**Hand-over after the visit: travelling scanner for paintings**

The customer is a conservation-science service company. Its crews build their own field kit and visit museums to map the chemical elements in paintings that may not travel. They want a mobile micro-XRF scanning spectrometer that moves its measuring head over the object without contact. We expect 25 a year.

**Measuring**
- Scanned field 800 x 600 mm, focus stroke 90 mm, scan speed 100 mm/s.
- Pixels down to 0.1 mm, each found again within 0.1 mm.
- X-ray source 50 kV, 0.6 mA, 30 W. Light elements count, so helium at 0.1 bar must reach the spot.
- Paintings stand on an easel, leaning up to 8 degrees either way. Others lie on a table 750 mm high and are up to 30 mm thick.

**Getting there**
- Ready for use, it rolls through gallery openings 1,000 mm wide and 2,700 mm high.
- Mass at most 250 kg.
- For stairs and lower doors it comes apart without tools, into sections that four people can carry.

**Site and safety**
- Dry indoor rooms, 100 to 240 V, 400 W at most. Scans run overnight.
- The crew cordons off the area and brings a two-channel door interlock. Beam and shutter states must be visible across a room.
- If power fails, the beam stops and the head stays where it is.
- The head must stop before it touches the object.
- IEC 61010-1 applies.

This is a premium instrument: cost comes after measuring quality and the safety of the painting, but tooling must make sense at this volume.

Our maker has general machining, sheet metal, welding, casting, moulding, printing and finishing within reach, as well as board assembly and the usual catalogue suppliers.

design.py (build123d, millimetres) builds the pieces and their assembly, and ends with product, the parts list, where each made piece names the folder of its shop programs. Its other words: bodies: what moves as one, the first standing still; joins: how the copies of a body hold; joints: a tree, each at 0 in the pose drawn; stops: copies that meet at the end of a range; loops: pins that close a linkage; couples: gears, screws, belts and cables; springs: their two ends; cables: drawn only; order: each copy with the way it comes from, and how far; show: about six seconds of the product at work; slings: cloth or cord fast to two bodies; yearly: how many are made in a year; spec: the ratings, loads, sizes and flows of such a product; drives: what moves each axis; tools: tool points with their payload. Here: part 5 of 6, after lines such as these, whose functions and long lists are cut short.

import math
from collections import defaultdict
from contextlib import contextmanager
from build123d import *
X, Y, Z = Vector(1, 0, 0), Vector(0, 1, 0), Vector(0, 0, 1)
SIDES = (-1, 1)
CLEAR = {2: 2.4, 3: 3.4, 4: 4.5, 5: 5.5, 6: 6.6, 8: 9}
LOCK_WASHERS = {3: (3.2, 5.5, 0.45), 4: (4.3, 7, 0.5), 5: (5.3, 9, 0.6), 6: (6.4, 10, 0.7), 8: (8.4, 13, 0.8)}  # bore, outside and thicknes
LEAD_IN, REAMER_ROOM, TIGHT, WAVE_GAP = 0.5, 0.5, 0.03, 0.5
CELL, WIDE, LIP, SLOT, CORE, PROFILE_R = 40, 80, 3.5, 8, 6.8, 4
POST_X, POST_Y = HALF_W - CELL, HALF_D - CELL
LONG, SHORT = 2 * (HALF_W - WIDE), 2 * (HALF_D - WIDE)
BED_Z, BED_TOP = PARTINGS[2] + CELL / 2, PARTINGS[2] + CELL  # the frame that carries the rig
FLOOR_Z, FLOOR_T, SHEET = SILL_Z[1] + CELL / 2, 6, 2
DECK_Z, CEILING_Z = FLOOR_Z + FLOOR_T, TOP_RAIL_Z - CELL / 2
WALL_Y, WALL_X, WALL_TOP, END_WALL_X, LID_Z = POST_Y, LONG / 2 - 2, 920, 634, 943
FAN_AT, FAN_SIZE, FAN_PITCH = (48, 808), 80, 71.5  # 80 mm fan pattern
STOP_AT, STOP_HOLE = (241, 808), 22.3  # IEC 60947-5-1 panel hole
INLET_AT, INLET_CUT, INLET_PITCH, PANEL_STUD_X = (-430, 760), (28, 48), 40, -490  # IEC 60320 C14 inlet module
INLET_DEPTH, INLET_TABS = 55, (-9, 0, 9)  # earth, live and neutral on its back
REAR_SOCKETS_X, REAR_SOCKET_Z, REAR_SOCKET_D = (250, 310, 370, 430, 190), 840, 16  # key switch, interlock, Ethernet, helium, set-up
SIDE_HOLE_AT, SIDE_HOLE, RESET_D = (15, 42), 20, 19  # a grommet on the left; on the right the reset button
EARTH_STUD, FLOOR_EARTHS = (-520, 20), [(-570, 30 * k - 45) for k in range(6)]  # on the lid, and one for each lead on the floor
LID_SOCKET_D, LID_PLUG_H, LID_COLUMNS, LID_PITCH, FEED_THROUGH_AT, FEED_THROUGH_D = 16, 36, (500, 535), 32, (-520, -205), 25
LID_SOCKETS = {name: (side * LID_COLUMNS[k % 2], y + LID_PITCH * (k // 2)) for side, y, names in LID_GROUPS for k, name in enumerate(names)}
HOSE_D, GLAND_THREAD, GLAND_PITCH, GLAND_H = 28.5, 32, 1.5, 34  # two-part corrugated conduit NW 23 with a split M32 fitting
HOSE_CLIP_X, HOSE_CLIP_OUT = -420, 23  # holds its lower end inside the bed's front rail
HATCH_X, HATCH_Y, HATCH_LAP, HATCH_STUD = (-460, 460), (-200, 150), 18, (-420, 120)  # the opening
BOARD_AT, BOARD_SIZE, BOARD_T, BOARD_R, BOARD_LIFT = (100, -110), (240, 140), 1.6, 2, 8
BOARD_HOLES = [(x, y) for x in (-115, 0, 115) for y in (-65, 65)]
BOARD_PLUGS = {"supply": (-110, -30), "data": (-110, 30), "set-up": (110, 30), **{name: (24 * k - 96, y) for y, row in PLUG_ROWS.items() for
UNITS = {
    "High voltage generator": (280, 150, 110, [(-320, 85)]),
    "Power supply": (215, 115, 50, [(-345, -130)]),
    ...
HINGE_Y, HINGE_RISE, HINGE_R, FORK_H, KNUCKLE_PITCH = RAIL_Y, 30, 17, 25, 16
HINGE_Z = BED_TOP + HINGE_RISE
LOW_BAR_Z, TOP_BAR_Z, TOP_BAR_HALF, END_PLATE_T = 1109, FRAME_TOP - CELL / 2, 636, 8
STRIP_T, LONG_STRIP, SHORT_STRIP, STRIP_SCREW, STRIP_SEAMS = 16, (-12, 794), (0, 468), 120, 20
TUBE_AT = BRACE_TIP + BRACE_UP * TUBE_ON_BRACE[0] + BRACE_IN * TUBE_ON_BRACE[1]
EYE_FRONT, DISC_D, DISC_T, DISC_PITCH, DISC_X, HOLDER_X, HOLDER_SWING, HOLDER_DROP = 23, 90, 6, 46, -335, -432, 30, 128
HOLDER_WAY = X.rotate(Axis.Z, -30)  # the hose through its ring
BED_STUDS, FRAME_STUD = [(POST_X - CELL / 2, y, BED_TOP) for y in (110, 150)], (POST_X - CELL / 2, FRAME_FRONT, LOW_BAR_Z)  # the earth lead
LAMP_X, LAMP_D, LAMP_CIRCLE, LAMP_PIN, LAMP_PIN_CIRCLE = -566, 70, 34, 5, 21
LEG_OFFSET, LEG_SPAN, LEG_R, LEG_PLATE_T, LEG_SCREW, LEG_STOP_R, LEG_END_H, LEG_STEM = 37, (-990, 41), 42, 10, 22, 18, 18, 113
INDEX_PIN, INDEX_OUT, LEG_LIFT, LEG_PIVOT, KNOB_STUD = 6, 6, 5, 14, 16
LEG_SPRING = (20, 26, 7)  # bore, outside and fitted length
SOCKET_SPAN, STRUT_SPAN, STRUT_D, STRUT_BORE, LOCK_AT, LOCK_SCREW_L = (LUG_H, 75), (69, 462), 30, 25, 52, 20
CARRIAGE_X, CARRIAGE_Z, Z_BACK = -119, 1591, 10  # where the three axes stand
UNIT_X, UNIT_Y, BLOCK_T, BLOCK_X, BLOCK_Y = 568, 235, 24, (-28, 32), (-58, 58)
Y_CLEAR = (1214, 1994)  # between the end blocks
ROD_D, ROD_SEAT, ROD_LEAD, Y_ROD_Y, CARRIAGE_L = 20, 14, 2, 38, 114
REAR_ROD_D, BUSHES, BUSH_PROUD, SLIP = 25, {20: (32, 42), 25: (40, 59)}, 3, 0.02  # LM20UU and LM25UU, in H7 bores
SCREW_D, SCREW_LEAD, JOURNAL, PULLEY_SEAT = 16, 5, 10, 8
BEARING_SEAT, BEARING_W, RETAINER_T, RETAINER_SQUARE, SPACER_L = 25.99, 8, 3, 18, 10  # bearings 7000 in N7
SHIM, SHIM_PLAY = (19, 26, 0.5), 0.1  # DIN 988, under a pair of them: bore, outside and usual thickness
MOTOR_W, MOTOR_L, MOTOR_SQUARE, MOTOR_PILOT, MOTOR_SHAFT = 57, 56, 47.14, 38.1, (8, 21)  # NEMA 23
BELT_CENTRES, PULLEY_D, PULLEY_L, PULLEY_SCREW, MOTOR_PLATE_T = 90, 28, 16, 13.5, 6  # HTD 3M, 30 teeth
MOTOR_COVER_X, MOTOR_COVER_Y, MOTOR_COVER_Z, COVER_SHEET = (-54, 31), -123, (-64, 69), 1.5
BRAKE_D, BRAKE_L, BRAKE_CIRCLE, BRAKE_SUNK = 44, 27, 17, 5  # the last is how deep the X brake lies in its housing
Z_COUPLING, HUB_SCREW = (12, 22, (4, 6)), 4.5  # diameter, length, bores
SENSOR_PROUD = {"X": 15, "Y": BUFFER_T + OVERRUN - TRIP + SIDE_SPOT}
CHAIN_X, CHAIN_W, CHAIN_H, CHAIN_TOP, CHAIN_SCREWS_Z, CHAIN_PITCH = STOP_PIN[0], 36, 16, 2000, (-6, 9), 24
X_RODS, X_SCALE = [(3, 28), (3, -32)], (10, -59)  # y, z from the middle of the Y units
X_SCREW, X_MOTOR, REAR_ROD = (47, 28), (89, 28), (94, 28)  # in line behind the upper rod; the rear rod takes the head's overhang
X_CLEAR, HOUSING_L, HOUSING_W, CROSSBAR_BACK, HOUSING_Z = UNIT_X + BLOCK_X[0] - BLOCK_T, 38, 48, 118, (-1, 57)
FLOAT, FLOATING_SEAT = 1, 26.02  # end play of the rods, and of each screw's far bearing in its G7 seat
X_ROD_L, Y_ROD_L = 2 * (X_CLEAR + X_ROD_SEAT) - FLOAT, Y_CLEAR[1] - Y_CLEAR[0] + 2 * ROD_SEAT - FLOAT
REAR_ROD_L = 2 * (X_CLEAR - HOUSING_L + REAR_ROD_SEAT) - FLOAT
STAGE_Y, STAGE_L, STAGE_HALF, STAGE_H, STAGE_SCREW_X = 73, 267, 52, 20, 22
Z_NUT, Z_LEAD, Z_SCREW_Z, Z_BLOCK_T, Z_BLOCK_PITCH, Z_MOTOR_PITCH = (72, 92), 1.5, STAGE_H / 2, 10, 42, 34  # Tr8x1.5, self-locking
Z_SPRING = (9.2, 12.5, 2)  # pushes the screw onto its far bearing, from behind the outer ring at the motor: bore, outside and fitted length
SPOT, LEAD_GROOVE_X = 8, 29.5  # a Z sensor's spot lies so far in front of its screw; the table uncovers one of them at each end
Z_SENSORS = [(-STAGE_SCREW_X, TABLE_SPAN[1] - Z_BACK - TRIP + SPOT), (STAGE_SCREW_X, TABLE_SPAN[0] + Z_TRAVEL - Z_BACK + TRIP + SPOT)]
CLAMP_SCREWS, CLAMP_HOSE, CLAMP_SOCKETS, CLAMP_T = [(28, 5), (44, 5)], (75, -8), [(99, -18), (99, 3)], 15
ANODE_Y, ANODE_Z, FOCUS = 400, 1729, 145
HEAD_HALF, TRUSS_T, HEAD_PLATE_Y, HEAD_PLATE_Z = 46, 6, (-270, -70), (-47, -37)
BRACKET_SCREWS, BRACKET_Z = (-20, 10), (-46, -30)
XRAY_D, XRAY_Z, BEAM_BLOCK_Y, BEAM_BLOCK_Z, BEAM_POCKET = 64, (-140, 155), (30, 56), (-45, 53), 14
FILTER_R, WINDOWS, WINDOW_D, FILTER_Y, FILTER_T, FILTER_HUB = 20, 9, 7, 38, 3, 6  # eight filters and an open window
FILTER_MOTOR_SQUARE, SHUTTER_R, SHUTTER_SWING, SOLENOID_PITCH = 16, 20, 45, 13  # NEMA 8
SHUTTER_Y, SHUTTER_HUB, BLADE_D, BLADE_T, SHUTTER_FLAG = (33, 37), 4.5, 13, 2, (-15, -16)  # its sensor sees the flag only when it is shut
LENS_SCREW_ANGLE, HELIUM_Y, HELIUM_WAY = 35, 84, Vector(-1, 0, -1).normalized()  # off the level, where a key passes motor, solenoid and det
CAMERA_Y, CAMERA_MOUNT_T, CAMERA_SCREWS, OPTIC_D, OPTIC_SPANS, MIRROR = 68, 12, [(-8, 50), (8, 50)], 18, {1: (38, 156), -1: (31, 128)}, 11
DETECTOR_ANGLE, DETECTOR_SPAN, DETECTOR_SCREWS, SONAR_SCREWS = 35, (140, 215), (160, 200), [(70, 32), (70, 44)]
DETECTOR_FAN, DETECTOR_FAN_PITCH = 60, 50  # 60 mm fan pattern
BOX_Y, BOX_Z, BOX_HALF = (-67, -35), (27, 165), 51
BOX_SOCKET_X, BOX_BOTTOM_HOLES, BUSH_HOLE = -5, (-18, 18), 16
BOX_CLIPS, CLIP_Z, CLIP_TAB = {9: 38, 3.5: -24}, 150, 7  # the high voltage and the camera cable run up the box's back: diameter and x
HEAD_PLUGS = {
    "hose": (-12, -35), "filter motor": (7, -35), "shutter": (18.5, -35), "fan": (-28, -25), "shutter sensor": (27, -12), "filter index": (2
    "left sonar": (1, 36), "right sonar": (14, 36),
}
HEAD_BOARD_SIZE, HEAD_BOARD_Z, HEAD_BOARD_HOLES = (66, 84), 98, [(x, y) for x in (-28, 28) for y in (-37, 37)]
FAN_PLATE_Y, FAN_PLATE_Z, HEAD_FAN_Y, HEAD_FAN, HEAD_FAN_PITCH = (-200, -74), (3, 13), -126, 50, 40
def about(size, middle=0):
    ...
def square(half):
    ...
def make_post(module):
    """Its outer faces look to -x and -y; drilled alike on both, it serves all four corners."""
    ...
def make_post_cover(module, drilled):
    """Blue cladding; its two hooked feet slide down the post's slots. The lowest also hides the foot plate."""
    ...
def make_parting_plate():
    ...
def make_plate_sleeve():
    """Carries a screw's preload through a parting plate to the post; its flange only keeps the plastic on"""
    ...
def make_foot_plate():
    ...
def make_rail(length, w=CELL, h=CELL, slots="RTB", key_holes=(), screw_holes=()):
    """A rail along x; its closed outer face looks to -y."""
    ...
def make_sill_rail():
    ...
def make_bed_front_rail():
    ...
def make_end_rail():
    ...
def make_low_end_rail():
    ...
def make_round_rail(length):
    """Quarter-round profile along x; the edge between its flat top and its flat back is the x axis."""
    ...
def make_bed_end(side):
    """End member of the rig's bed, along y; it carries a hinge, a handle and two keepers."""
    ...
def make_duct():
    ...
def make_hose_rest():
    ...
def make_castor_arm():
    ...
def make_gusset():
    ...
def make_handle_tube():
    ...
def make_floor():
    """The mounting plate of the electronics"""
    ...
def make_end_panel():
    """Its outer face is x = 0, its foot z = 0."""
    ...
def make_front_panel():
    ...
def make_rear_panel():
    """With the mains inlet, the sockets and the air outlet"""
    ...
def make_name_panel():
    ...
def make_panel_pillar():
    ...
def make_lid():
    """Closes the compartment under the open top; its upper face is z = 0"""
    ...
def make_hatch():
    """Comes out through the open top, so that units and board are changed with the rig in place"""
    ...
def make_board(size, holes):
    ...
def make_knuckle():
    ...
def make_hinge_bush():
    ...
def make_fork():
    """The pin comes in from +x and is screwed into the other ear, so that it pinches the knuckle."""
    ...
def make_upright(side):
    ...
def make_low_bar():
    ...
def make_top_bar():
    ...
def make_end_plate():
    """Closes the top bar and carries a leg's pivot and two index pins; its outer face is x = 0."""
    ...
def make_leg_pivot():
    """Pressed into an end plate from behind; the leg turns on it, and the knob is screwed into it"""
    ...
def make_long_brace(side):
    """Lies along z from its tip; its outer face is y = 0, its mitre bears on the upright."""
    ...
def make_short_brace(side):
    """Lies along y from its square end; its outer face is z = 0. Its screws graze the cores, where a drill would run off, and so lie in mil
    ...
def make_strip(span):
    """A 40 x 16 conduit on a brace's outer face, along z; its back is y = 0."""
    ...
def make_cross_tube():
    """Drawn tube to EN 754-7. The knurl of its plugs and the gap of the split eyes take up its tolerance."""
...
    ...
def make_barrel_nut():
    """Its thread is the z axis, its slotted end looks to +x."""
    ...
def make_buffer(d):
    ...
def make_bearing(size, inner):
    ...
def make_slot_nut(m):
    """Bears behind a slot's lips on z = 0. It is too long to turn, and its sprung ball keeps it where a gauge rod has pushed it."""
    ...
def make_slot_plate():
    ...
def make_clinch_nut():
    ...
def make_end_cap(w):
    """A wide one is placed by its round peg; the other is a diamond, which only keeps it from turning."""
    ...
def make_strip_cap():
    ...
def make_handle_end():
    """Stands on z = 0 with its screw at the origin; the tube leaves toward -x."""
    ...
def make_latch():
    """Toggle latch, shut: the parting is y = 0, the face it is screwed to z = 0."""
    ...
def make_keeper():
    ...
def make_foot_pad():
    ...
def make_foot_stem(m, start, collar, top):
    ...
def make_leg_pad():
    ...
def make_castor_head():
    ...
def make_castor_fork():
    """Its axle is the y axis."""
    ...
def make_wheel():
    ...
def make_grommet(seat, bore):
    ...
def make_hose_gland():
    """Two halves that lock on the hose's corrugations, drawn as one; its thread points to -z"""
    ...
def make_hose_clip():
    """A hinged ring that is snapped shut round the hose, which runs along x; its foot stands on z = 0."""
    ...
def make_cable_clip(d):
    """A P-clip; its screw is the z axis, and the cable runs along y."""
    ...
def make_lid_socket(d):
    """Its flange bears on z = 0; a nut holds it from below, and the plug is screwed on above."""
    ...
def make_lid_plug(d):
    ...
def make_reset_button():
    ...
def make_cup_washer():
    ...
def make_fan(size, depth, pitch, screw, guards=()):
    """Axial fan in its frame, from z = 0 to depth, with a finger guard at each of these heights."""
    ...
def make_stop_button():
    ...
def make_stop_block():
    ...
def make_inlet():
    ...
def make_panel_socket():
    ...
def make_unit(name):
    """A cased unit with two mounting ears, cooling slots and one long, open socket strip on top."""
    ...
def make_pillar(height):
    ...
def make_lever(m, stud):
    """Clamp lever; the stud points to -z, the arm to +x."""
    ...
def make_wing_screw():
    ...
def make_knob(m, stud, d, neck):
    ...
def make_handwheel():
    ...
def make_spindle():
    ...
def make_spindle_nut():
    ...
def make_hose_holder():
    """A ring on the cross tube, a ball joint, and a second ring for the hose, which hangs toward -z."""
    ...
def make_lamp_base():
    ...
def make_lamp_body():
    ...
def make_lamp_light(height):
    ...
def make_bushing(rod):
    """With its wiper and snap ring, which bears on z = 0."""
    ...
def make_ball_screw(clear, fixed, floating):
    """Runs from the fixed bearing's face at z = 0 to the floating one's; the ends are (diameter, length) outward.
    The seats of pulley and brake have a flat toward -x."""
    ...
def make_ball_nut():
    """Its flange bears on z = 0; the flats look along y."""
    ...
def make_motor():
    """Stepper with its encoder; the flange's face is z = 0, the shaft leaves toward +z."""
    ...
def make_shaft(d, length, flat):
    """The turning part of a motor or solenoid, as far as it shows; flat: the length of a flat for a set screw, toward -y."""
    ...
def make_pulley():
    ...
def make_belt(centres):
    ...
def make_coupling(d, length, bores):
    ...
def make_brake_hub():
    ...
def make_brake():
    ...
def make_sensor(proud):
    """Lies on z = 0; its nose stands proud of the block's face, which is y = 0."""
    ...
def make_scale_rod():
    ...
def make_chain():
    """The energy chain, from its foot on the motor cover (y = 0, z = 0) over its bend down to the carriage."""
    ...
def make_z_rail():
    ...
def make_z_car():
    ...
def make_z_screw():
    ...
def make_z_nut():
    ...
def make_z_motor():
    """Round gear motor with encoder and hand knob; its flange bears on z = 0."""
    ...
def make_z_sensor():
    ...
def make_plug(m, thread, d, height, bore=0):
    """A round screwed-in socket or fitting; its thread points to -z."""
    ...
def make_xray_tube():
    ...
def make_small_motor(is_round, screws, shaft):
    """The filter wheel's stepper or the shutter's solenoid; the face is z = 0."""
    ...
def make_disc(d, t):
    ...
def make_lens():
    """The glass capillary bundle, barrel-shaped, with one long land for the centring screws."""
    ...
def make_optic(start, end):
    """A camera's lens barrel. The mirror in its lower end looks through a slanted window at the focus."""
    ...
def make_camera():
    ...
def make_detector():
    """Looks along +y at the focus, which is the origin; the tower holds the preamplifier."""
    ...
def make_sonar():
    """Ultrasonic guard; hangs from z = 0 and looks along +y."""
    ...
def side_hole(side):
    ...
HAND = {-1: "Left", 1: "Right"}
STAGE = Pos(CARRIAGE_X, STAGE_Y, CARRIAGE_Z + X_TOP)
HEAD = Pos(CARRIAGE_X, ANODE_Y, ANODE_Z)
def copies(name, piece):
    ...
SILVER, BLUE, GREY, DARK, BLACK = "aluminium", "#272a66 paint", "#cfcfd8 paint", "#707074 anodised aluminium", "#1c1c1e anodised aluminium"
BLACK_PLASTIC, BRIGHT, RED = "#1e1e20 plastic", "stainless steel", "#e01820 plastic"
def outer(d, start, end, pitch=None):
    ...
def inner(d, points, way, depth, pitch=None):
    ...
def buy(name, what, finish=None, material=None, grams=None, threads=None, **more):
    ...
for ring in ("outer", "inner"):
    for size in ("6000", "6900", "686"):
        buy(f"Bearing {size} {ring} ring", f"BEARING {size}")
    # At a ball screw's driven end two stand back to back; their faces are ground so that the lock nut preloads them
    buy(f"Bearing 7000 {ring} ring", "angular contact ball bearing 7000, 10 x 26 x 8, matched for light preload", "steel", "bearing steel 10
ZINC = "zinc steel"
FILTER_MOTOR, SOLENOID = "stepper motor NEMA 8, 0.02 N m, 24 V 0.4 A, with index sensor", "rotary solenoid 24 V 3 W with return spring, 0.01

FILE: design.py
buy("Capillary lens", "polycapillary X-ray lens in its jacket", "clear", "glass")  # the centring screws bear on a steel jacket, drawn as one with the glass
buy("Filter motor", FILTER_MOTOR, "blackened steel", "steel", 50, inner(2, [(*p, 0) for p in square(FILTER_MOTOR_SQUARE / 2)], -Z, 2.6))
buy("Filter motor rotor", FILTER_MOTOR, "steel", "steel")
buy("Shutter solenoid", SOLENOID, ZINC, "steel", 30, inner(2, [(x, 0, 0) for x in about(SOLENOID_PITCH)], -Z, 2.6))
buy("Shutter solenoid rotor", SOLENOID, "steel", "steel")
buy("Shutter blade", f"tungsten disc {BLADE_D} x {BLADE_T}", "steel", "steel")
buy("Shutter sensor", "inductive proximity sensor M5, 24 V, 1.5 mm on all metals, NPN, normally open", BRIGHT, "stainless steel 303", threads=outer(5, 0, 28, 0.5))
buy("Filter foil", "mounted filter foil or pinhole 7 mm", SILVER, "aluminium")  # eight different foils in like rings, drawn as one disc
buy("Detector", "silicon drift detector 60 mm2, Peltier-cooled, 5 W", "#b2aaa0 paint", "aluminium", 750, inner(4, [(0, -d, -30) for d in DETECTOR_SCREWS], Z, 10) + inner(3, [(u, -DETECTOR_SPAN[1], v) for u, v in square(DETECTOR_FAN_PITCH / 2)], Y, 8))
buy("Ultrasonic sensor", "ultrasonic distance sensor 24 V", "#8c8c8e paint", "PBT-GF30", 35, inner(3, [(0, y, 0) for y in about(SONAR_SCREWS[1][1] - SONAR_SCREWS[0][1])], -Z, 11))
buy("Camera", "USB colour camera 29 mm, 5 V 2 W", "#38383a paint", "aluminium", 55, inner(12, [(0, 0, 0)], Z, 6, 0.5))
for name, side, field in (("Overview lens", 1, "30 x 22"), ("Close-up lens", -1, "11 x 8")):
    buy(name, f"lens tube with mirror and LED light, field {field}", "#343436 paint", "aluminium", 60, outer(12, OPTIC_SPANS[side][1], OPTIC_SPANS[side][1] + 5, 0.5))


# ---------------------------------------------------------------- wiring
# Mains, 100 to 240 V, 400 W: inlet with switch, two fuses and filter, to the power supply.
# Earth: inlet, power supply, rear panel, lid, hatch and the lead to the rig's bed each have a lug and a screw of their own in the floor; a strap bridges the hinge.
# The front and end panels are bolted to the floor on bare metal; the screen of the high voltage cable earths tube and head.
# 24 V, 16 A, from the power supply to the fuse block: control board (3 A), and 1 A each for the pulse processors, the data hub and the safety relay.
# 24 V, from the fuse block through one contact of the safety relay each: both Y drivers (5.6 A of 6), X and Z drivers (3.6 A of 6), generator (3 A of 4).
# Its fourth contact feeds all three brakes (0.9 A) and the shutter (0.13 A) from the control board, which reads it.
# The X brake's two wires run with those of the X limit sensors.
# 5 V, 0.5 A, from each board's converter: its controller. 50 kV, 0.6 mA, from the generator: the tube, by the red cable.
# Stop button, key switch and interlock socket: two channels into the safety relay. When it opens the brakes close and the shutter drops,
# and it closes again only by the reset button; latches on the control board then keep beam, drives and brakes off until each is commanded anew.
# The generator runs only while the yellow light draws current, and the shutter opens only while the red one does. The shutter's own sensor
# lights the red one too, and stops the generator if that is dark. Voltage and current of the tube are set and read through the data hub.
# Y motors: drivers 1 and 2. X motor: driver 3, through the energy chain. Z motor: driver 4, through the head hose. Each encoder: its driver.
# On the hose clamp the Z motor has a socket of eight poles (U, V, W, 5 V, ground, A, B, index), and its two limit sensors one of four.
# A driver that trips or lags drops its ready line, which disables all four and closes all brakes.
# The set-up socket lies in that line and in the generator's enable line. A bridging plug closes both for a scan; the hand button closes only
# the first, while it is held, and the control board then lets the axes creep. With five poles, neither plug fits the interlock socket.
# X and Y move by turns: the idle one's drivers are off and its brakes closed.
# Step, direction and enable, all limit sensors, lamp, cabinet fan, helium valve, and a pixel and a line clock for each pulse processor: control board.
# Each Y motor homes on its own lower sensor, which squares the crossbar; X and Z home on theirs. Position rod and head board talk to it by RS-485.
# Filter motor and its index, tube fan and ultrasonic sensors: head board; a sensor that sees an obstacle blocks Z's forward steps by a wire of its own.
# Detectors, which feed their own fans: pulse processors. Cameras and their lights: data hub.
# Every lead to the rig has a plug on the lid. Those to the head lie in a hose that opens along its length; the tube for helium is drawn as a cable

CABLES = []
RUBBER, PINK, LIGHT, EARTH = "black rubber", "#c8385f rubber", "#b4b6b8 rubber", "#9ab520 rubber"


def on(body, origin, *points):
    """Points (x, y, z, direction) of a cable on a body, measured from origin."""
    return [[body, [round(v, 1) for v in Vector(origin) + Vector(p[:3])], [round(v, 2) + 0.0 for v in Vector(p[3]).normalized()]] for p in points]


def cable(d, finish, *runs):
    CABLES.append({"d": d, "finish": finish, "through": [point for run in runs for point in run]})


def base(*points):
    return on("base", (0, 0, 0), *points)


def frame(*points):
    return on("frame", (0, 0, 0), *points)

def crossbar(*points):
    return on("crossbar", (0, UNIT_Y, CARRIAGE_Z), *points)


def stage(*points):
    return on("carriage", STAGE.position, *points)


def head(*points):
    return on("head", HEAD.position, *points)


def head_plug(name, x):
    """Up through the junction box's bush at x, to a plug of its board."""
    u, v = HEAD_PLUGS[name]
    y = BOX_Y[0] + 12
    return (x, y, BOX_Z[0] - 6, Z), (x, y, BOX_Z[0] + 10, Z), (u, y - 6, HEAD_BOARD_Z + v - 10, Z), (u, y + 4, HEAD_BOARD_Z + v, Y)


def socket(name, k=0, offset=0):
    """A place in a unit's row of sockets."""
    _, width, height, places = UNITS[name]
    return places[k][0] + offset, places[k][1] - width / 2 + 10, DECK_Z + height + 4


def header(name):
    x, y = BOARD_PLUGS[name]
    return BOARD_AT[0] + x, BOARD_AT[1] + y, DECK_Z + BOARD_LIFT + BOARD_T + 1


def over(start, end, height=865):
    """The top of an arch between two places in the cabinet."""
    return (start[0] + end[0]) / 2, (start[1] + end[1]) / 2, height, (end[0] - start[0], end[1] - start[1], 0)


def link(d, finish, start, end, height=865, way=Z):
    cable(d, finish, base((*start, way), over(start, end, height), (*end, -Z)))


def from_unit(d, finish, start, place):
    """A lead from a socket in the cabinet ends under the lid; gives the start of its outer part, on the plug above."""
    cable(d, finish, base((*start, Z), over(start, place, 885), (*place, LID_Z - 14, Z)))
    return base((*place, LID_Z + LID_PLUG_H, Z))


def floor_earth(k):
    return FLOOR_EARTHS[k][0] + 15, FLOOR_EARTHS[k][1], DECK_Z + 3, -X


# In the cabinet
earth_tab, *mains_tabs = [(INLET_AT[0] + x, WALL_Y - INLET_DEPTH - 8, INLET_AT[1], -Y) for x in INLET_TABS]
for tab, u, finish in zip(mains_tabs, (-84, -72), ("#7a4a2a rubber", "#2a56b0 rubber")):
    cable(3, finish, base(tab, (tab[0], tab[1] - 16, 785, Z), (tab[0], 110, 850, -Y), (tab[0], -110, 840, -Y), (*socket("Power supply", 0, u), -Z)))
cable(3, EARTH, base((*socket("Power supply", 0, -96), Z), (-470, -130, 790, (-0.5, 1, 0)), (-515, -55, 725, (-0.6, 0.4, -1)), floor_earth(0)))
cable(3, EARTH, base((EARTH_STUD[0], EARTH_STUD[1] + 15, LID_Z - 5, Y), (-505, 65, 860, -Z), (-520, 20, 735, (-0.3, -0.3, -1)), floor_earth(2)))
cable(3, EARTH, base((HATCH_STUD[0], HATCH_STUD[1] - 15, LID_Z - 3, -Y), (-400, -10, 905, (-0.3, -1, 0)), (-490, 0, 850, (-0.3, 1, -1)), (-515, 45, 740, (-0.2, 0, -1)), floor_earth(3)))
cable(3, EARTH, base((PANEL_STUD_X, WALL_Y - 5, INLET_AT[1] + 15, Z), (-495, 190, 805, (-0.1, -1, 0)), (-510, 85, 740, (-0.3, -0.5, -1)), floor_earth(4)))
cable(3, EARTH, base(earth_tab, (-465, 170, 755, (-1, -0.2, -0.2)), (-510, 120, 720, (-0.7, -0.7, -0.6)), floor_earth(5)))
cable(3, EARTH, base((*floor_earth(1)[:3], X), (-505, -20, 770, Z), (-420, -40, 905, X), (430, -46, 895, X), (*LID_SOCKETS["earth"], LID_Z - 14, Z)))
link(7, RUBBER, socket("Power supply", 0, 80), socket("Fuse block", 0, -13), 790)
link(7, RUBBER, socket("Fuse block", 0, 13), socket("Safety relay", 0, -9), 875)
for k, end in enumerate((socket("Pulse processor", 0, -55), socket("Pulse processor", 1, -55), socket("Data hub", 0, -24), header("supply"))):
    link(4, RUBBER, socket("Fuse block", 0, 4.5 * k - 7), end, 830 - 12 * k)
for k in range(4):
    link(5, RUBBER, socket("Safety relay", 0, 3 * k - 3), socket("Stepper driver", k, -4), 865)
    link(4, LIGHT, header(f"driver {k + 1}"), socket("Stepper driver", k, 0), 850)
link(5, RUBBER, socket("Safety relay", 0, -6), socket("High voltage generator", 0, 110), 875)
link(3, LIGHT, header("relay"), socket("Safety relay", 0, 9), 850)
link(3, LIGHT, header("valve"), socket("Helium valve"), 870)
link(3, LIGHT, header("generator"), socket("High voltage generator", 0, 90), 860)
link(4, LIGHT, socket("High voltage generator", 0, 70), socket("Data hub", 0, -16), 860)
link(4, LIGHT, header("data"), socket("Data hub", 0, -8), 790)
for k in range(2):
    link(4, LIGHT, socket("Pulse processor", k, -30), socket("Data hub", 0, 6 * k), 800 + 10 * k)
    link(3, LIGHT, header(f"clock {k + 1}"), socket("Pulse processor", k, 10), 800)
link(3, RUBBER, (FAN_AT[0], SHEET + 15 - WALL_Y, FAN_AT[1] + FAN_SIZE / 2), header("fan"), 885)
link(5, LIGHT, (STOP_AT[0], SHEET + 35 - WALL_Y, STOP_AT[1] + 20), socket("Safety relay", 0, 11), 870)
link(3, LIGHT, tuple(side_hole(1) - X * 28), socket("Safety relay", 0, 13), 860, -X)
for x, end in zip(REAR_SOCKETS_X, (socket("Safety relay", 0, -11), socket("Safety relay", 0, 7), socket("Data hub", 0, 12), socket("Helium valve", 0, 4), header("set-up"))):
    link(4, LIGHT, (x, WALL_Y - 28, REAR_SOCKET_Z), end, 895, -Y)


def to_frame(d, start, name, x):
    """Through the lid to the hinge axis, along which the lead runs outward at x, so that tilting only twists it."""
    side = math.copysign(1, x)
    return from_unit(d, LIGHT, start, LID_SOCKETS[name]) + base((x - side * 35, 205, HINGE_Z - 10, Y)) + frame((x, HINGE_Y, HINGE_Z, X * side))


# Up the frame
for k, side in enumerate(SIDES):
    hand = HAND[side].lower()
    motor = frame((side * 500, 235, HINGE_Z, -Y), (side * 503, 195, 1110, Z), (side * 503, 195, 1200, Z), (side * 519, 182, 1228, (side * 0.4, -1, 0.3)), (side * 540, 150, 1230, (side, -0.5, 0)))
    cable(6, LIGHT, to_frame(6, socket("Stepper driver", k, 5), f"{hand} motor", side * 470), motor)
    climb = [(side * 590, 304, 1095, (side * 0.3, 0, 1)), (side * 612, 293, 1180, Z), (side * 612, 293, 1990, Z), (side * 596, 296, 2030, (-side, -0.3, 0.3)), (side * 580, 253, 2034, (-side * 0.3, -1, 0))]
    cable(4, LIGHT, to_frame(4, header(f"{hand} brake"), f"{hand} brake", side * 555), frame(*climb))
    plug = "y limits" if side > 0 else "left limit"
    cable(4, LIGHT, to_frame(4, header(plug), plug, side * 505), frame((side * 532, 300, 1100, Z), (side * 532, 287, 1192, Z)))
cable(4, LIGHT, to_frame(4, header("lamp"), "lamp", -545), frame((-590, 310, 1115, (-0.4, 0, 1)), (-622, 293, 1180, Z), (-622, 293, 2110, Z), (-606, 316, 2172, (1, 0.3, 1)), (LAMP_X, 299, 2188, (0.3, -1, 0))))
cable(4, LIGHT, frame((532, 292, 1192, -Z), (560, 304, 1160, X), (622, 293, 1240, Z), (622, 293, 1990, Z), (570, 300, 2060, -X), (532, 287, 2016, -Z)))
lead_lug, strap_lug = [(x - 15, y, z + 3) for x, y, z in BED_STUDS]
cable(3, EARTH, base((*LID_SOCKETS["earth"], LID_Z + LID_PLUG_H, Z), (520, 50, 1025, Y), (*lead_lug, X)))
cable(3, EARTH, base((*strap_lug, -X), (545, 135, 1000, -Z), (540, 160, 975, Y), (550, 172, 1030, (0.3, 0.3, 1))), on("frame", FRAME_STUD, (0, -3, -15, Z)))

# Through the energy chain to the crossbar. The leads turn inboard above the motor cover and pass under the chain bracket beside it
chain_x, chain_y = UNIT_X + CHAIN_X, UNIT_Y + MOTOR_COVER_Y - CHAIN_H / 2
drop_y, sensor_y, sensor_z = BLOCK_Y[0] - SHEET - CHAIN_H / 2, X_MOTOR[0], HOUSING_Z[1] + 8
for u, d, start, plug, ends in (
    (5, 6, socket("Stepper driver", 2, 5), "x motor", [(512, 2, 67, (0.4, 1, 0)), (526, 50, 66, (0.3, 1, 0)), (560, 86, 78, (1, 0.2, 0)), (585, sensor_y, 56, -Z)]),
    (-3, 3, header("x limits"), "x limits", [(503, 2, 65, (0.2, 1, 0)), (516, 68, sensor_z, Y), (500, sensor_y, sensor_z, -X)]),
):
    rise = frame((515 + u, 235, HINGE_Z, -Y), (535 + u, 160, 1070, (0.2, -1, 0.3)), (chain_x + u, chain_y, 1150, Z), (chain_x + u, chain_y, CHAIN_TOP - 40, Z), (chain_x + u, (chain_y + UNIT_Y + drop_y) / 2, CHAIN_TOP - CHAIN_H / 2, Y))
    bend = crossbar((chain_x + u, drop_y, 300, -Z), (chain_x + u, drop_y - 2, 21, -Z), (524, drop_y - 5, -u, (-1, -0.1, -0.2)), (488 + u, -54, -29, (-0.3, 1, -0.2)), (487 + u, -27, -10, (0.2, 0.3, 1)), (499 + u, -21, 42, (0.1, 0.2, 1)), *ends)
    cable(d, LIGHT, to_frame(d, start, plug, 485 + u), rise, bend)
round_housing = [(500, sensor_y, sensor_z, X), (513, 106, sensor_z, Y), (510, 126, 35, -Z), (508, 124, -8, (0, -0.3, -1)), (502, 60, X_SCALE[1], -Y)]
scale_head, scale_under = X_CLEAR - 20, X_SCALE[1] - 6
cable(3, LIGHT, crossbar(*round_housing, (scale_head, X_SCALE[0] + 6, X_SCALE[1], -Y)))
far_side = [(-x, y, z, (u, -v, -w)) for x, y, z, (u, v, w) in round_housing[::-1]]
cable(3, LIGHT, crossbar((scale_head, X_SCALE[0], scale_under, (-1, 0, -0.3)), (440, X_SCALE[0], scale_under, -X), (-460, X_SCALE[0], scale_under, -X), *far_side))
cable(2, LIGHT, crossbar((-500, sensor_y, sensor_z, -X), (-514, 68, sensor_z + 9, -Y), (-520, X_SCREW[0], 58, -Z), (-520, X_SCREW[0], X_SCREW[1] + BRAKE_D / 2, -Z)))  # on to the X brake

# The head hose, from its clip on the bed through the holder on the cross tube to the Z slide. Its loops in the open top are the slack for laying
# the rig down and for the gantry's far corner. For level work it is drawn up through the holder, which is moved to the middle of the tube
ring, clip = TUBE_AT + X * HOLDER_X + Vector(0, 0, -HOLDER_DROP).rotate(Axis.X, HOLDER_SWING), (HOSE_CLIP_X, HOSE_CLIP_OUT - POST_Y, BED_Z)
HOSE = on("base", clip, (-15, 0, 0, X), (15, 0, 0, X)) + base((-295, -120, 990, (0, 1, -0.15)), (-345, 15, 968, (-0.7, 0.7, 0)), (-470, 62, 1000, (-1, -0.1, 0.6)))
HOSE += on("frame", ring, (-105, 130, -110, (0, -0.4, 1)), (-75, 45, 0, (0.6, -0.7, 0.4)), (0, 0, 0, HOLDER_WAY.rotate(Axis.X, HOLDER_SWING)), (115, -20, -100, (0.6, 0.1, -1)))
HOSE += base((-200, -150, 975, (1, 0, -0.2)), (0, -120, 965, (1, 0.3, 0)), (90, -10, 1060, (0.1, 0.6, 1)))
HOSE += stage((*CLAMP_HOSE, -200, Z), (*CLAMP_HOSE, -CLAMP_T - GLAND_H - 10, Z), (*CLAMP_HOSE, -CLAMP_T - 12, Z))
cable(HOSE_D, RUBBER, HOSE)


def up_the_hose(d, finish, start, name):
    x, y = LID_SOCKETS[name]
    return from_unit(d, finish, start, (x, y)) + base((x, y - 28, BED_Z, -Y)) + HOSE


def to_head(d, finish, start, name, x, *ends):
    """Up the hose and along the head's plate toward x; its arch and its S-bend give the Z slide its travel."""
    bend = head((36, -270, -8, (-0.8, 1, -0.2)), (-33, -205, -31, Y), (12, -135, -31, Y), (x / 2, -90, -30, Y))
    cable(d, finish, up_the_hose(d, finish, start, name), stage((CLAMP_HOSE[0], CLAMP_HOSE[1] + 5, 5, Z)), bend, head(*ends))


def behind_box(d):
    """Up the junction box's back, through the clip for that diameter."""
    x, y = BOX_CLIPS[d], BOX_Y[1] + d / 2 + 1
    return (x, y, BOX_Z[0] - 10, Z), (x, y, BOX_Z[1], Z)


# On the Z slide and the head
slot_y, box_top, (left, right) = BOX_Y[0] + 14, BOX_Z[1], BOX_BOTTOM_HOLES
cable(9, PINK, from_unit(9, PINK, socket("High voltage generator", 0, -60), FEED_THROUGH_AT), base((FEED_THROUGH_AT[0] + 35, FEED_THROUGH_AT[1] - 12, BED_Z + 3, (1, -0.3, 0))), HOSE, stage((*CLAMP_HOSE, 5, Z)), head(
    (36, -272, 4, (-0.7, 1, -0.2)), (-22, -200, -28, Y), (30, -95, -29, (0.2, 1, 0)), *behind_box(9), (50, -50, 245, Z), (22, -22, 293, (-1, 1, 0)), (-6, 8, 250, -Z), (0, 0, XRAY_Z[1] + 30, -Z),
))
to_head(7, RUBBER, header("head"), "head", left, *head_plug("hose", left)[:2], (HEAD_PLUGS["hose"][0], slot_y, HEAD_BOARD_Z + HEAD_PLUGS["hose"][1], (0.2, 0.3, 1)))
to_head(4, RUBBER, socket("High voltage generator", 0, -40), "filament", left, (left, slot_y, BOX_Z[0] - 8, Z), (left, slot_y, BOX_Z[0] + 8, Z), (-37, slot_y - 7, 75, Z), (-37, slot_y - 7, 126, Z), (-21, slot_y - 4, 143, X), (BOX_SOCKET_X, slot_y, box_top - 8, Z))
cable(5, RUBBER, head((BOX_SOCKET_X, slot_y, box_top + 22, Z), (10, -36, 220, (1, 1, 0)), (24, -16, XRAY_Z[1], -Z)))
to_head(4, LIGHT, socket("Helium valve", 0, -4), "helium", -50, (-40, -10, -22, Y), (-49, 26, -22, Y), (-49, 54, -22, Y), (-32, 81, -24, (1, 0.4, 0)), (*(HELIUM_WAY * 18 + Y * HELIUM_Y), -HELIUM_WAY))
to_head(3.5, RUBBER, socket("Data hub", 0, 24), "upper camera", -30, *behind_box(3.5), (-16, 16, 284, (0.1, 1, 0)), (-9, CAMERA_Y + 1, OPTIC_SPANS[1][1] + 58, -Z))
to_head(3.5, RUBBER, socket("Data hub", 0, 18), "lower camera", 50, (34, -45, -32, (0.2, 1, 0)), (37, -12, -70, -Z), (36, -10, -170, -Z), (20, 30, -222, (-0.3, 1, 0)), (9, CAMERA_Y + 1, -OPTIC_SPANS[-1][1] - 58, Z))
for k, side in enumerate(SIDES):
    hand = HAND[side].lower()
    to_head(4, RUBBER, socket("Pulse processor", k, 40), f"{hand} detector", side * 40, (side * 49, -52, -5, (side, 0.3, 0.3)), (side * 83, -29, 8, (side * 0.8, 0.6, 0)))
    cable(3, RUBBER, head((side * SONAR_SCREWS[0][0], 12, BRACKET_Z[0] - 17, -Y), (side * 42, -25, -56, (-side, -0.7, 0.4)), (side * 22, -50, -15, Z), *head_plug(f"{hand} sonar", side * right)))
    lead = [Y * FOCUS + Vector(-side * u, v - DETECTOR_SPAN[1], 20).rotate(Axis.Z, side * DETECTOR_ANGLE) for u, v in ((30, -5), (32, 14))]
    cable(2, RUBBER, head(*[(*p, X.rotate(Axis.Z, side * DETECTOR_ANGLE) * (side * way)) for p, way in zip(lead, SIDES)]))
cable(2.5, RUBBER, head((10, 76, FILTER_R, X), (49, 54, 16, -Y), (49, 28, 16, -Y), (40, -5, 15, -Y), (30, -40, 6, (-0.7, -1, 0)), *head_plug("filter motor", right)))
cable(2, RUBBER, head((10, 82, FILTER_R, X), (54, 52, 20, -Y), (43, 5, 18, -Y), (32, -38, 8, (-0.7, -1, 0)), *head_plug("filter index", right + 3)))
cable(2.5, RUBBER, head((-9, 72, -SHUTTER_R - 2, -X), (-49, 54, -17, -Y), (-49, 28, -10, (0, -1, 0.5)), (-40, -5, 10, -Y), (-26, -42, 2, (1, -0.7, 0)), (2, -53, 4, X), *head_plug("shutter", right)))
cable(2, RUBBER, head((SHUTTER_FLAG[0], 66, SHUTTER_FLAG[1], Y), (-26, 75, -14, -X), (-49, 54, -12, -Y), (-49, 28, -5, (0, -1, 0.5)), (-41, -5, 14, -Y), (-26, -42, 6, (1, -0.7, 0)), (4, -53, 7, X), *head_plug("shutter sensor", right + 3)))
cable(2.5, RUBBER, head((-12, HEAD_FAN_Y + HEAD_FAN / 2, -6, Y), *head_plug("fan", left - 3)))
cable(4, RUBBER, stage((0, -20, Z_SCREW_Z + 12, Z), (50, -22, 40, X), (*CLAMP_SOCKETS[0], 10, -Z)))
for side, (x, y) in zip(SIDES, Z_SENSORS):
    groove = [(side * LEAD_GROOVE_X, v, STAGE_H - 1.8, -Y) for v in (y - 12, 24)]
    cable(2, RUBBER, stage((x + side * 4, y + 3, STAGE_H + 1, (side, -1, -1)), *groove, (side * LEAD_GROOVE_X + 12, 4, STAGE_H + 7, X), (80, 8, 28, X), (*CLAMP_SOCKETS[1], 10, -Z)))
for (x, y), d, start, plug in zip(CLAMP_SOCKETS, (4, 3), (socket("Stepper driver", 3, 5), header("z limits")), ("z motor", "z limits")):
    r = 4 * d
    loop = stage((CLAMP_HOSE[0] + 6, CLAMP_HOSE[1], 3, Z), (100, CLAMP_HOSE[1], 22, X), (x + 2 * r, y, -12, -Z), (x + r, y, -12 - r, -X), (x, y, -8, Z))
    cable(d, RUBBER, up_the_hose(d, RUBBER, start, plug), loop)


if __name__ == "__main__":
    assembly = Compound(children=[
        *copies("Wheeled post", make_post(0)),  # Wheeled post
        *copies("Long round rail", make_round_rail(LONG)),  # Long round rail
        *copies("Short round rail", make_round_rail(SHORT)),  # Short round rail
        *copies("Tie rail", make_rail(LONG, slots="")),  # Tie rail
        *copies("Castor arm", make_castor_arm()),  # Castor arm
        *copies("Gusset", make_gusset()),  # Gusset
        *copies("Low end rail", make_low_end_rail()),  # Low end rail
        *copies("Foot plate", make_foot_plate()),  # Foot plate
        *copies("Wheeled post cover", make_post_cover(0, False)),  # Wheeled post cover
        *copies("Wheeled latch cover", make_post_cover(0, True)),  # Wheeled latch cover
        *copies("Parting plate", make_parting_plate()),  # Parting plate
        *copies("Plate sleeve", make_plate_sleeve()),  # Plate sleeve
        *copies("Handle tube", make_handle_tube()),  # Handle tube
        *copies("Spacer post", make_post(1)),  # Spacer post
        *copies("Sill rail", make_sill_rail()),  # Sill rail
        *copies("Wide sill rail", make_rail(LONG, WIDE)),  # Wide sill rail
        *copies("End rail", make_end_rail()),  # End rail
        *copies("Spacer post cover", make_post_cover(1, False)),  # Spacer post cover
        *copies("Spacer latch cover", make_post_cover(1, True)),  # Spacer latch cover
        *copies("Top post", make_post(2)),  # Top post
        *copies("Bearer", make_rail(2 * POST_Y, WIDE, slots="")),  # Bearer
        *copies("Floor", make_floor()),  # Floor
        *copies("Control board", make_board(BOARD_SIZE, BOARD_HOLES)),  # Control board
        *copies("Front panel", make_front_panel()),  # Front panel
        *copies("Panel pillar", make_panel_pillar()),  # Panel pillar
        *copies("Rear panel", make_rear_panel()),  # Rear panel
        *copies("End panel", make_end_panel()),  # End panel
        *copies("Long rail", make_rail(LONG)),  # Long rail
        *copies("Lid", make_lid()),  # Lid
        *copies("Hatch", make_hatch()),  # Hatch
        *copies("Name panel", make_name_panel()),  # Name panel
        *copies("Top post cover", make_post_cover(2, False)),  # Top post cover
        *copies("Top latch cover", make_post_cover(2, True)),  # Top latch cover
        *copies("Bed front rail", make_bed_front_rail()),  # Bed front rail
        *copies("Left bed end", make_bed_end(-1)),  # Left bed end
        *copies("Right bed end", make_bed_end(1)),  # Right bed end
        *copies("Bed rear rail", make_rail(LONG, WIDE, slots="R")),  # Bed rear rail
        *copies("Hinge knuckle", make_knuckle()),  # Hinge knuckle
        *copies("Hinge bush", make_hinge_bush()),  # Hinge bush
        *copies("Cable duct", make_duct()),  # Cable duct
        *copies("Hose rest", make_hose_rest()),  # Hose rest
        *copies("Saddle", make_saddle()),  # Saddle
        *copies("Pivot lug", make_lug(False)),  # Pivot lug
        *copies("Low bar", make_low_bar()),  # Low bar
        *copies("Left upright", make_upright(-1)),  # Left upright
        *copies("Hinge fork", make_fork()),  # Hinge fork
        *copies("Right upright", make_upright(1)),  # Right upright
        *copies("Top bar", make_top_bar()),  # Top bar
        *copies("End plate", make_end_plate()),  # End plate
        *copies("Leg pivot", make_leg_pivot()),  # Leg pivot
        *copies("Cross tube", make_cross_tube()),  # Cross tube
        *copies("Locked tube eye", make_locked_eye()),  # Locked tube eye
        *copies("Lamp disc", make_lamp_disc()),  # Lamp disc
        *copies("Swivel plate", make_swivel_plate()),  # Swivel plate
        *copies("Tube eye", make_tube_eye()),  # Tube eye
        *copies("Eye shoe", make_eye_shoe()),  # Eye shoe
        *copies("Tube plug", make_tube_plug()),  # Tube plug
        *copies("Left long brace", make_long_brace(-1)),  # Left long brace
        *copies("Left short brace", make_short_brace(-1)),  # Left short brace
        *copies("Long strip", make_strip(LONG_STRIP)),  # Long strip
        *copies("Short strip", make_strip(SHORT_STRIP)),  # Short strip
        *copies("Right long brace", make_long_brace(1)),  # Right long brace
        *copies("Right short brace", make_short_brace(1)),  # Right short brace
        *copies("Y carriage", make_y_carriage()),  # Y carriage
        *copies("Y rod", make_rod(ROD_D, Y_ROD_L)),  # Y rod
        *copies("Bottom block", make_bottom_block()),  # Bottom block
        *copies("Bearing retainer", make_retainer()),  # Bearing retainer
        *copies("Long spacer", make_spacer(SPACER_L)),  # Long spacer
        *copies("Top block", make_top_block()),  # Top block
        *copies("Motor plate", make_motor_plate()),  # Motor plate
        *copies("Belt guard", make_belt_guard()),  # Belt guard
        *copies("Left motor cover", make_motor_cover(-1)),  # Left motor cover
        *copies("Right motor cover", make_motor_cover(1)),  # Right motor cover
        *copies("X carriage", make_x_carriage()),  # X carriage
        *copies("X rod", make_rod(ROD_D, X_ROD_L)),  # X rod
        *copies("Rear X rod", make_rod(REAR_ROD_D, REAR_ROD_L)),  # Rear X rod
        *copies("Bearing housing", make_bearing_housing(1)),  # Bearing housing
        *copies("Short spacer", make_spacer(SPACER_L / 2)),  # Short spacer
        *copies("Right crossbar end", make_crossbar_end(1)),  # Right crossbar end
        *copies("Buffer post", make_buffer_post()),  # Buffer post
        *copies("Floating housing", make_bearing_housing(-1)),  # Floating housing
        *copies("Left crossbar end", make_crossbar_end(-1)),  # Left crossbar end
        *copies("Chain bracket", make_chain_bracket()),  # Chain bracket
        *copies("Strut tube", make_strut_tube()),  # Strut tube
        *copies("Strut slide", make_strut_slide()),  # Strut slide
        *copies("Strut plate", make_strut_plate()),  # Strut plate
        *copies("Foot plug", make_foot_plug()),  # Foot plug
        *copies("Strut cap", make_strut_cap()),  # Strut cap
        *copies("Strut socket", make_socket()),  # Strut socket
        *copies("Threaded lug", make_lug(True)),  # Threaded lug
        *copies("Leg", make_leg()),  # Leg
        *copies("Leg end", make_leg_end()),  # Leg end
        *copies("Leg plate", make_leg_plate()),  # Leg plate
        *copies("Z stage", make_stage()),  # Z stage
        *copies("Z bearing block", make_z_block()),  # Z bearing block
        *copies("Coupling cover", make_coupling_cover()),  # Coupling cover
        *copies("Hose clamp", make_hose_clamp()),  # Hose clamp
        *copies("Grip plate", make_grip_plate()),  # Grip plate
        *copies("Lower grip", make_tie_bar(2 * STAGE_HALF)),  # Lower grip
        *copies("Z table", make_table()),  # Z table
        *copies("Head plate", make_head_plate()),  # Head plate
        *copies("Beam block", make_beam_block()),  # Beam block
        *copies("Lens sleeve", make_lens_sleeve()),  # Lens sleeve
        *copies("Helium nozzle", make_nozzle()),  # Helium nozzle
        *copies("Filter wheel", make_filter_wheel()),  # Filter wheel
        *copies("Shutter arm", make_shutter_arm()),  # Shutter arm
        *copies("Truss", make_truss()),  # Truss
        *copies("Detector bracket", make_detector_bracket()),  # Detector bracket
        *copies("Upper grip", make_tie_bar(2 * HEAD_HALF)),  # Upper grip
        *copies("Fan plate", make_fan_plate()),  # Fan plate
        *copies("Air hood", make_hood()),  # Air hood
        *copies("Left cheek", make_cheek(-1)),  # Left cheek
        *copies("Right cheek", make_cheek(1)),  # Right cheek
        *copies("Junction box", make_junction_box()),  # Junction box
        *copies("Head board", make_board(HEAD_BOARD_SIZE, HEAD_BOARD_HOLES)),  # Head board
        *copies("Box lid", make_box_lid()),  # Box lid
        *copies("Camera mount", make_camera_mount()),  # Camera mount
        *copies("Slot nut M6", make_slot_nut(6)),  # Slot nut M6
        *copies("Dowel 10x24", make_dowel(10, 24)),  # Dowel 10x24
        *copies("Handle end", make_handle_end()),  # Handle end
        *copies("Foot pad", make_foot_pad()),  # Foot pad
        *copies("Foot stem", make_foot_stem(12, 12, 30, 100)),  # Foot stem
        *copies("Thin nut M12", make_thin_nut(12, 18, 6)),  # Thin nut M12
        *copies("Castor head", make_castor_head()),  # Castor head
        *copies("Castor fork", make_castor_fork()),  # Castor fork
        *copies("Castor wheel", make_wheel()),  # Castor wheel
        *copies("Latch keeper", make_keeper()),  # Latch keeper
        *copies("Toggle latch", make_latch()),  # Toggle latch
        *copies("High voltage generator", make_unit("High voltage generator")),  # High voltage generator
        *copies("Power supply", make_unit("Power supply")),  # Power supply
        *copies("Fuse block", make_unit("Fuse block")),  # Fuse block
        *copies("Pulse processor", make_unit("Pulse processor")),  # Pulse processor
        *copies("Stepper driver", make_unit("Stepper driver")),  # Stepper driver
        *copies("Safety relay", make_unit("Safety relay")),  # Safety relay
        *copies("Data hub", make_unit("Data hub")),  # Data hub
        *copies("Helium valve", make_unit("Helium valve")),  # Helium valve
        *copies("Earth washer", make_ring(4.3, 8, 0.5)),  # Earth washer
        *copies("Lock washer M3", make_ring(*LOCK_WASHERS[3])),  # Lock washer M3
        *copies("Lock washer M4", make_ring(*LOCK_WASHERS[4])),  # Lock washer M4
        *copies("Lock washer M5", make_ring(*LOCK_WASHERS[5])),  # Lock washer M5
        *copies("Lock washer M6", make_ring(*LOCK_WASHERS[6])),  # Lock washer M6
        *copies("Lock washer M8", make_ring(*LOCK_WASHERS[8])),  # Lock washer M8
        *copies("Earth lug", make_lug_terminal()),  # Earth lug
        *copies("Pillar M3x8", make_pillar(BOARD_LIFT)),  # Pillar M3x8
        *copies("Cabinet fan", make_fan(FAN_SIZE, 25, FAN_PITCH, 4)),  # Cabinet fan
        *copies("Stop disc", make_ring(STOP_HOLE, 66, 1)),  # Stop disc
        *copies("Stop button", make_stop_button()),  # Stop button
        *copies("Stop contact block", make_stop_block()),  # Stop contact block
        *copies("Mains inlet", make_inlet()),  # Mains inlet
        *copies("Thin nut M4", make_thin_nut(4, 7, 2.2)),  # Thin nut M4
        *copies("Key switch", make_panel_socket()),  # Key switch
        *copies("Interlock socket", make_panel_socket()),  # Interlock socket
        *copies("Ethernet socket", make_panel_socket()),  # Ethernet socket
        *copies("Helium inlet", make_panel_socket()),  # Helium inlet
        *copies("Set-up socket", make_panel_socket()),  # Set-up socket
        *copies("Socket nut", make_thin_nut(REAR_SOCKET_D, 20, 4)),  # Socket nut
        *copies("Panel grommet", make_grommet(SIDE_HOLE, 12)),  # Panel grommet
        *copies("Reset button", make_reset_button()),  # Reset button
        *copies("Reset button nut", make_thin_nut(RESET_D, 23, 4)),  # Reset button nut

        *copies("Clinch nut M4", make_clinch_nut()),  # Clinch nut M4
        *copies("Lid socket", make_lid_socket(LID_SOCKET_D)),  # Lid socket
        *copies("Lid plug", make_lid_plug(LID_SOCKET_D)),  # Lid plug
        *copies("Helium coupling", make_lid_socket(LID_SOCKET_D)),  # Helium coupling
        *copies("Helium plug", make_lid_plug(LID_SOCKET_D)),  # Helium plug
        *copies("High voltage socket", make_lid_socket(FEED_THROUGH_D)),  # High voltage socket
        *copies("High voltage socket nut", make_thin_nut(FEED_THROUGH_D, 30, 4)),  # High voltage socket nut
        *copies("High voltage lid plug", make_lid_plug(FEED_THROUGH_D)),  # High voltage lid plug
        *copies("Hose clip", make_hose_clip()),  # Hose clip
        *copies("Hose gland", make_hose_gland()),  # Hose gland
        *copies("Cup washer", make_cup_washer()),  # Cup washer
        *copies("Slot plate", make_slot_plate()),  # Slot plate
        *copies("End cap 80x40", make_end_cap(WIDE)),  # End cap 80x40
        *copies("Index pin", make_dowel(INDEX_PIN, END_PLATE_T + INDEX_OUT)),  # Index pin
        *copies("Dowel 5x20", make_dowel(5, 20)),  # Dowel 5x20
        *copies("Hose holder", make_hose_holder()),  # Hose holder
        *copies("Wave washer M6", make_ring(6.4, 12, WAVE_GAP)),  # Wave washer M6
        *copies("Barrel nut M6", make_barrel_nut()),  # Barrel nut M6
        *copies("Strip cap", make_strip_cap()),  # Strip cap
        *copies("Ball bushing", make_bushing(ROD_D)),  # Ball bushing
        *copies("Rear ball bushing", make_bushing(REAR_ROD_D)),  # Rear ball bushing
        *copies("Thin nut M5", make_thin_nut(5, 8, 2.7)),  # Thin nut M5
        *copies("Y ball screw", make_ball_screw(Y_CLEAR[1] - Y_CLEAR[0], [(JOURNAL, 33), (PULLEY_SEAT, 16)], [(13, 15.5), (JOURNAL, BEARING_W), (PULLEY_SEAT, 27.5), (6, 4)])),  # Y ball screw
        *copies("Ball nut", make_ball_nut()),  # Ball nut
        *copies("Bearing shim", make_ring(SHIM[0], SHIM[1] - SHIM_PLAY, SHIM[2])),  # Bearing shim
        *copies("Bearing 7000 outer ring", make_bearing("7000", False)),  # Bearing 7000 outer ring
        *copies("Bearing 7000 inner ring", make_bearing("7000", True)),  # Bearing 7000 inner ring
        *copies("Bearing 6000 outer ring", make_bearing("6000", False)),  # Bearing 6000 outer ring
        *copies("Bearing 6000 inner ring", make_bearing("6000", True)),  # Bearing 6000 inner ring
        *copies("Buffer 10", make_buffer(10)),  # Buffer 10
        *copies("Lock nut M10x1", make_thin_nut(10, 16, 5)),  # Lock nut M10x1
        *copies("Brake hub", make_brake_hub()),  # Brake hub
        *copies("Brake", make_brake()),  # Brake
        *copies("Stepper 57", make_motor()),  # Stepper 57
        *copies("Stepper 57 rotor", make_shaft(*MOTOR_SHAFT, flat=18)),  # Stepper 57 rotor
        *copies("Pulley", make_pulley()),  # Pulley
        *copies("Toothed belt", make_belt(BELT_CENTRES)),  # Toothed belt
        *copies("Short toothed belt", make_belt(X_MOTOR[0] - X_SCREW[0])),  # Short toothed belt
        *copies("Y limit sensor", make_sensor(SENSOR_PROUD["Y"])),  # Y limit sensor
        *copies("Magnet", make_disc(6, 3)),  # Magnet
        *copies("X ball screw", make_ball_screw(2 * (X_CLEAR - HOUSING_L) + FLOAT, [(JOURNAL, 27), (PULLEY_SEAT, 31)], [(JOURNAL, 10), (PULLEY_SEAT, 49)])),  # X ball screw
        *copies("Stud M4x16", make_stud(4, 16)),  # Stud M4x16
        *copies("Nut M4", make_thin_nut(4, 7, 3.2)),  # Nut M4
        *copies("Position sensor", make_scale_rod()),  # Position sensor
        *copies("X limit sensor", make_sensor(SENSOR_PROUD["X"])),  # X limit sensor
        *copies("Energy chain", make_chain()),  # Energy chain
        *copies("Hinge lever", make_lever(8, 50)),  # Hinge lever
        *copies("Nylon nut M8", make_nylon_nut()),  # Nylon nut M8
        *copies("Thin nut M8", make_thin_nut(8, 13, 4)),  # Thin nut M8
        *copies("Strut spindle", make_spindle()),  # Strut spindle
        *copies("Spindle nut", make_spindle_nut()),  # Spindle nut
        *copies("Slide lever", make_lever(6, 28)),  # Slide lever
        *copies("Dowel 6x12", make_dowel(6, 12)),  # Dowel 6x12
        *copies("Bearing 6900 outer ring", make_bearing("6900", False)),  # Bearing 6900 outer ring
        *copies("Bearing 6900 inner ring", make_bearing("6900", True)),  # Bearing 6900 inner ring
        *copies("Dowel 4x6", make_dowel(4, 6)),  # Dowel 4x6
        *copies("Handwheel", make_handwheel()),  # Handwheel
        *copies("Lock screw", make_knob(6, LOCK_SCREW_L, 14, 14)),  # Lock screw
        *copies("Wave washer M8", make_ring(8.4, 16, WAVE_GAP)),  # Wave washer M8
        *copies("Pivot screw", make_shoulder_screw()),  # Pivot screw
        *copies("Wing screw", make_wing_screw()),  # Wing screw
        *copies("Leg spring", make_ring(*LEG_SPRING)),  # Leg spring
        *copies("End cap 40x40", make_end_cap(CELL)),  # End cap 40x40
        *copies("Leg pad", make_leg_pad()),  # Leg pad
        *copies("Leg stem", make_foot_stem(8, 8, 22, LEG_STEM)),  # Leg stem
        *copies("Leg knob", make_knob(8, KNOB_STUD, 26, 10)),  # Leg knob
        *copies("Lamp base", make_lamp_base()),  # Lamp base
        *copies("Lamp stem", make_ring(20, 26, 39)),  # Lamp stem
        *copies("Lamp body", make_lamp_body()),  # Lamp body
        *copies("Yellow light", make_lamp_light(56)),  # Yellow light
        *copies("Red light", make_lamp_light(67)),  # Red light
        *copies("Dowel 3x12", make_dowel(3, 12)),  # Dowel 3x12
        *copies("Z rail", make_z_rail()),  # Z rail
        *copies("Z rail carriage", make_z_car()),  # Z rail carriage
        *copies("Z lead screw", make_z_screw()),  # Z lead screw
        *copies("Z nut", make_z_nut()),  # Z nut
        *copies("Bearing 686 outer ring", make_bearing("686", False)),  # Bearing 686 outer ring
        *copies("Bearing 686 inner ring", make_bearing("686", True)),  # Bearing 686 inner ring
        *copies("Z bearing spring", make_ring(*Z_SPRING)),  # Z bearing spring
        *copies("Buffer 6", make_buffer(6)),  # Buffer 6
        *copies("Z coupling", make_coupling(*Z_COUPLING)),  # Z coupling
        *copies("Z motor", make_z_motor()),  # Z motor
        *copies("Z motor rotor", make_shaft(4, 26, flat=10)),  # Z motor rotor
        *copies("Z limit sensor", make_z_sensor()),  # Z limit sensor
        *copies("Z motor socket", make_plug(8, 8, 9, 10)),  # Z motor socket
        *copies("Round socket", make_plug(8, 8, 9, 10)),  # Round socket
        *copies("Capillary lens", make_lens()),  # Capillary lens
        *copies("Filter motor", make_small_motor(False, square(FILTER_MOTOR_SQUARE / 2), 4)),  # Filter motor
        *copies("Filter motor rotor", make_shaft(4, 23, flat=6)),  # Filter motor rotor
        *copies("Shutter solenoid", make_small_motor(True, [(x, 0) for x in about(SOLENOID_PITCH)], 3)),  # Shutter solenoid
        *copies("Shutter solenoid rotor", make_shaft(3, 22, flat=8.5)),  # Shutter solenoid rotor
        *copies("Filter foil", make_disc(WINDOW_D - 0.05, 1)),  # Filter foil
        *copies("Shutter blade", make_disc(BLADE_D, BLADE_T)),  # Shutter blade
        *copies("Shutter sensor", make_dowel(5, 28)),  # Shutter sensor
        *copies("Lock nut M5x0.5", make_thin_nut(5, 8, 2.7)),  # Lock nut M5x0.5
        *copies("Helium fitting", make_plug(3, 3, 5, 10, 1.5)),  # Helium fitting
        *copies("X-ray tube", make_xray_tube()),  # X-ray tube
        *copies("High voltage plug", make_plug(16, 20, 18, 30)),  # High voltage plug
        *copies("Tube fan", make_fan(HEAD_FAN, 20, HEAD_FAN_PITCH, CLEAR[3], (0, 19))),  # Tube fan
        *copies("Cable bush", make_cable_bush(5)),  # Cable bush
        *copies("Large cable clip", make_cable_clip(9)),  # Large cable clip
        *copies("Small cable clip", make_cable_clip(3.5)),  # Small cable clip
        *copies("Pillar M3x6", make_pillar(6)),  # Pillar M3x6
        *copies("Filament socket", make_plug(10, 8, 11, 22)),  # Filament socket
        *copies("Ultrasonic sensor", make_sonar()),  # Ultrasonic sensor
        *copies("Detector", make_detector()),  # Detector
        *copies("Detector fan", make_fan(DETECTOR_FAN, 10, DETECTOR_FAN_PITCH, CLEAR[3], (9,))),  # Detector fan
        *copies("Close-up lens", make_optic(*OPTIC_SPANS[-1])),  # Close-up lens
        *copies("Camera", make_camera()),  # Camera
        *copies("Overview lens", make_optic(*OPTIC_SPANS[1])),  # Overview lens
        *copies("Button screw M8x20", make_screw("Button", 8, 20)),  # Button screw M8x20
        *copies("Cap screw M6x40", make_screw("Cap", 6, 40)),  # Cap screw M6x40
        *copies("Cap screw M6x35", make_screw("Cap", 6, 35)),  # Cap screw M6x35
        *copies("Sunk screw M8x25", make_screw("Sunk", 8, 25)),  # Sunk screw M8x25
        *copies("Sunk screw M8x16", make_screw("Sunk", 8, 16)),  # Sunk screw M8x16
        *copies("Cap screw M6x20", make_screw("Cap", 6, 20)),  # Cap screw M6x20
        *copies("Button screw M4x12", make_screw("Button", 4, 12)),  # Button screw M4x12
        *copies("Cap screw M4x8", make_screw("Cap", 4, 8)),  # Cap screw M4x8
        *copies("Button screw M3x5", make_screw("Button", 3, 5)),  # Button screw M3x5
        *copies("Button screw M5x12", make_screw("Button", 5, 12)),  # Button screw M5x12
        *copies("Button screw M4x8", make_screw("Button", 4, 8)),  # Button screw M4x8
        *copies("Button screw M6x20", make_screw("Button", 6, 20)),  # Button screw M6x20
        *copies("Button screw M6x12", make_screw("Button", 6, 12)),  # Button screw M6x12
        *copies("Sunk screw M5x16", make_screw("Sunk", 5, 16)),  # Sunk screw M5x16
        *copies("Cap screw M8x20", make_screw("Cap", 8, 20)),  # Cap screw M8x20
        *copies("Cap screw M6x16", make_screw("Cap", 6, 16)),  # Cap screw M6x16
        *copies("Button screw M6x16", make_screw("Button", 6, 16)),  # Button screw M6x16
        *copies("Cap screw M5x30", make_screw("Cap", 5, 30)),  # Cap screw M5x30
        *copies("Cap screw M6x25", make_screw("Cap", 6, 25)),  # Cap screw M6x25
        *copies("Button screw M4x10", make_screw("Button", 4, 10)),  # Button screw M4x10
        *copies("Sunk screw M8x20", make_screw("Sunk", 8, 20)),  # Sunk screw M8x20
        *copies("Sunk screw M8x45", make_screw("Sunk", 8, 45)),  # Sunk screw M8x45
        *copies("Sunk screw M6x16", make_screw("Sunk", 6, 16)),  # Sunk screw M6x16
        *copies("Set screw M6x8", make_screw("Set", 6, 8)),  # Set screw M6x8
        *copies("Cap screw M6x30", make_screw("Cap", 6, 30)),  # Cap screw M6x30
        *copies("Cap screw M4x12", make_screw("Cap", 4, 12)),  # Cap screw M4x12
        *copies("Button screw M5x20", make_screw("Button", 5, 20)),  # Button screw M5x20
        *copies("Sunk screw M4x8", make_screw("Sunk", 4, 8)),  # Sunk screw M4x8
        *copies("Set screw M6x12", make_screw("Set", 6, 12)),  # Set screw M6x12
        *copies("Set screw M3x3", make_screw("Set", 3, 3)),  # Set screw M3x3
        *copies("Cap screw M3x30", make_screw("Cap", 3, 30)),  # Cap screw M3x30
        *copies("Cap screw M4x10", make_screw("Cap", 4, 10)),  # Cap screw M4x10
        *copies("Set screw M4x5", make_screw("Set", 4, 5)),  # Set screw M4x5
        *copies("Cap screw M4x35", make_screw("Cap", 4, 35)),  # Cap screw M4x35
        *copies("Button screw M3x8", make_screw("Button", 3, 8)),  # Button screw M3x8
        *copies("Cap screw M6x14", make_screw("Cap", 6, 14)),  # Cap screw M6x14
        *copies("Cap screw M3x20", make_screw("Cap", 3, 20)),  # Cap screw M3x20
        *copies("Set screw M4x4", make_screw("Set", 4, 4)),  # Set screw M4x4
        *copies("Sunk screw M4x10", make_screw("Sunk", 4, 10)),  # Sunk screw M4x10
        *copies("Cap screw M5x40", make_screw("Cap", 5, 40)),  # Cap screw M5x40
        *copies("Cap screw M5x25", make_screw("Cap", 5, 25)),  # Cap screw M5x25
        *copies("Button screw M3x10", make_screw("Button", 3, 10)),  # Button screw M3x10
        *copies("Cap screw M8x45", make_screw("Cap", 8, 45)),  # Cap screw M8x45
        *copies("Cap screw M5x16", make_screw("Cap", 5, 16)),  # Cap screw M5x16
        *copies("Set screw M5x8", make_screw("Set", 5, 8)),  # Set screw M5x8
        *copies("Cap screw M3x10", make_screw("Cap", 3, 10)),  # Cap screw M3x10
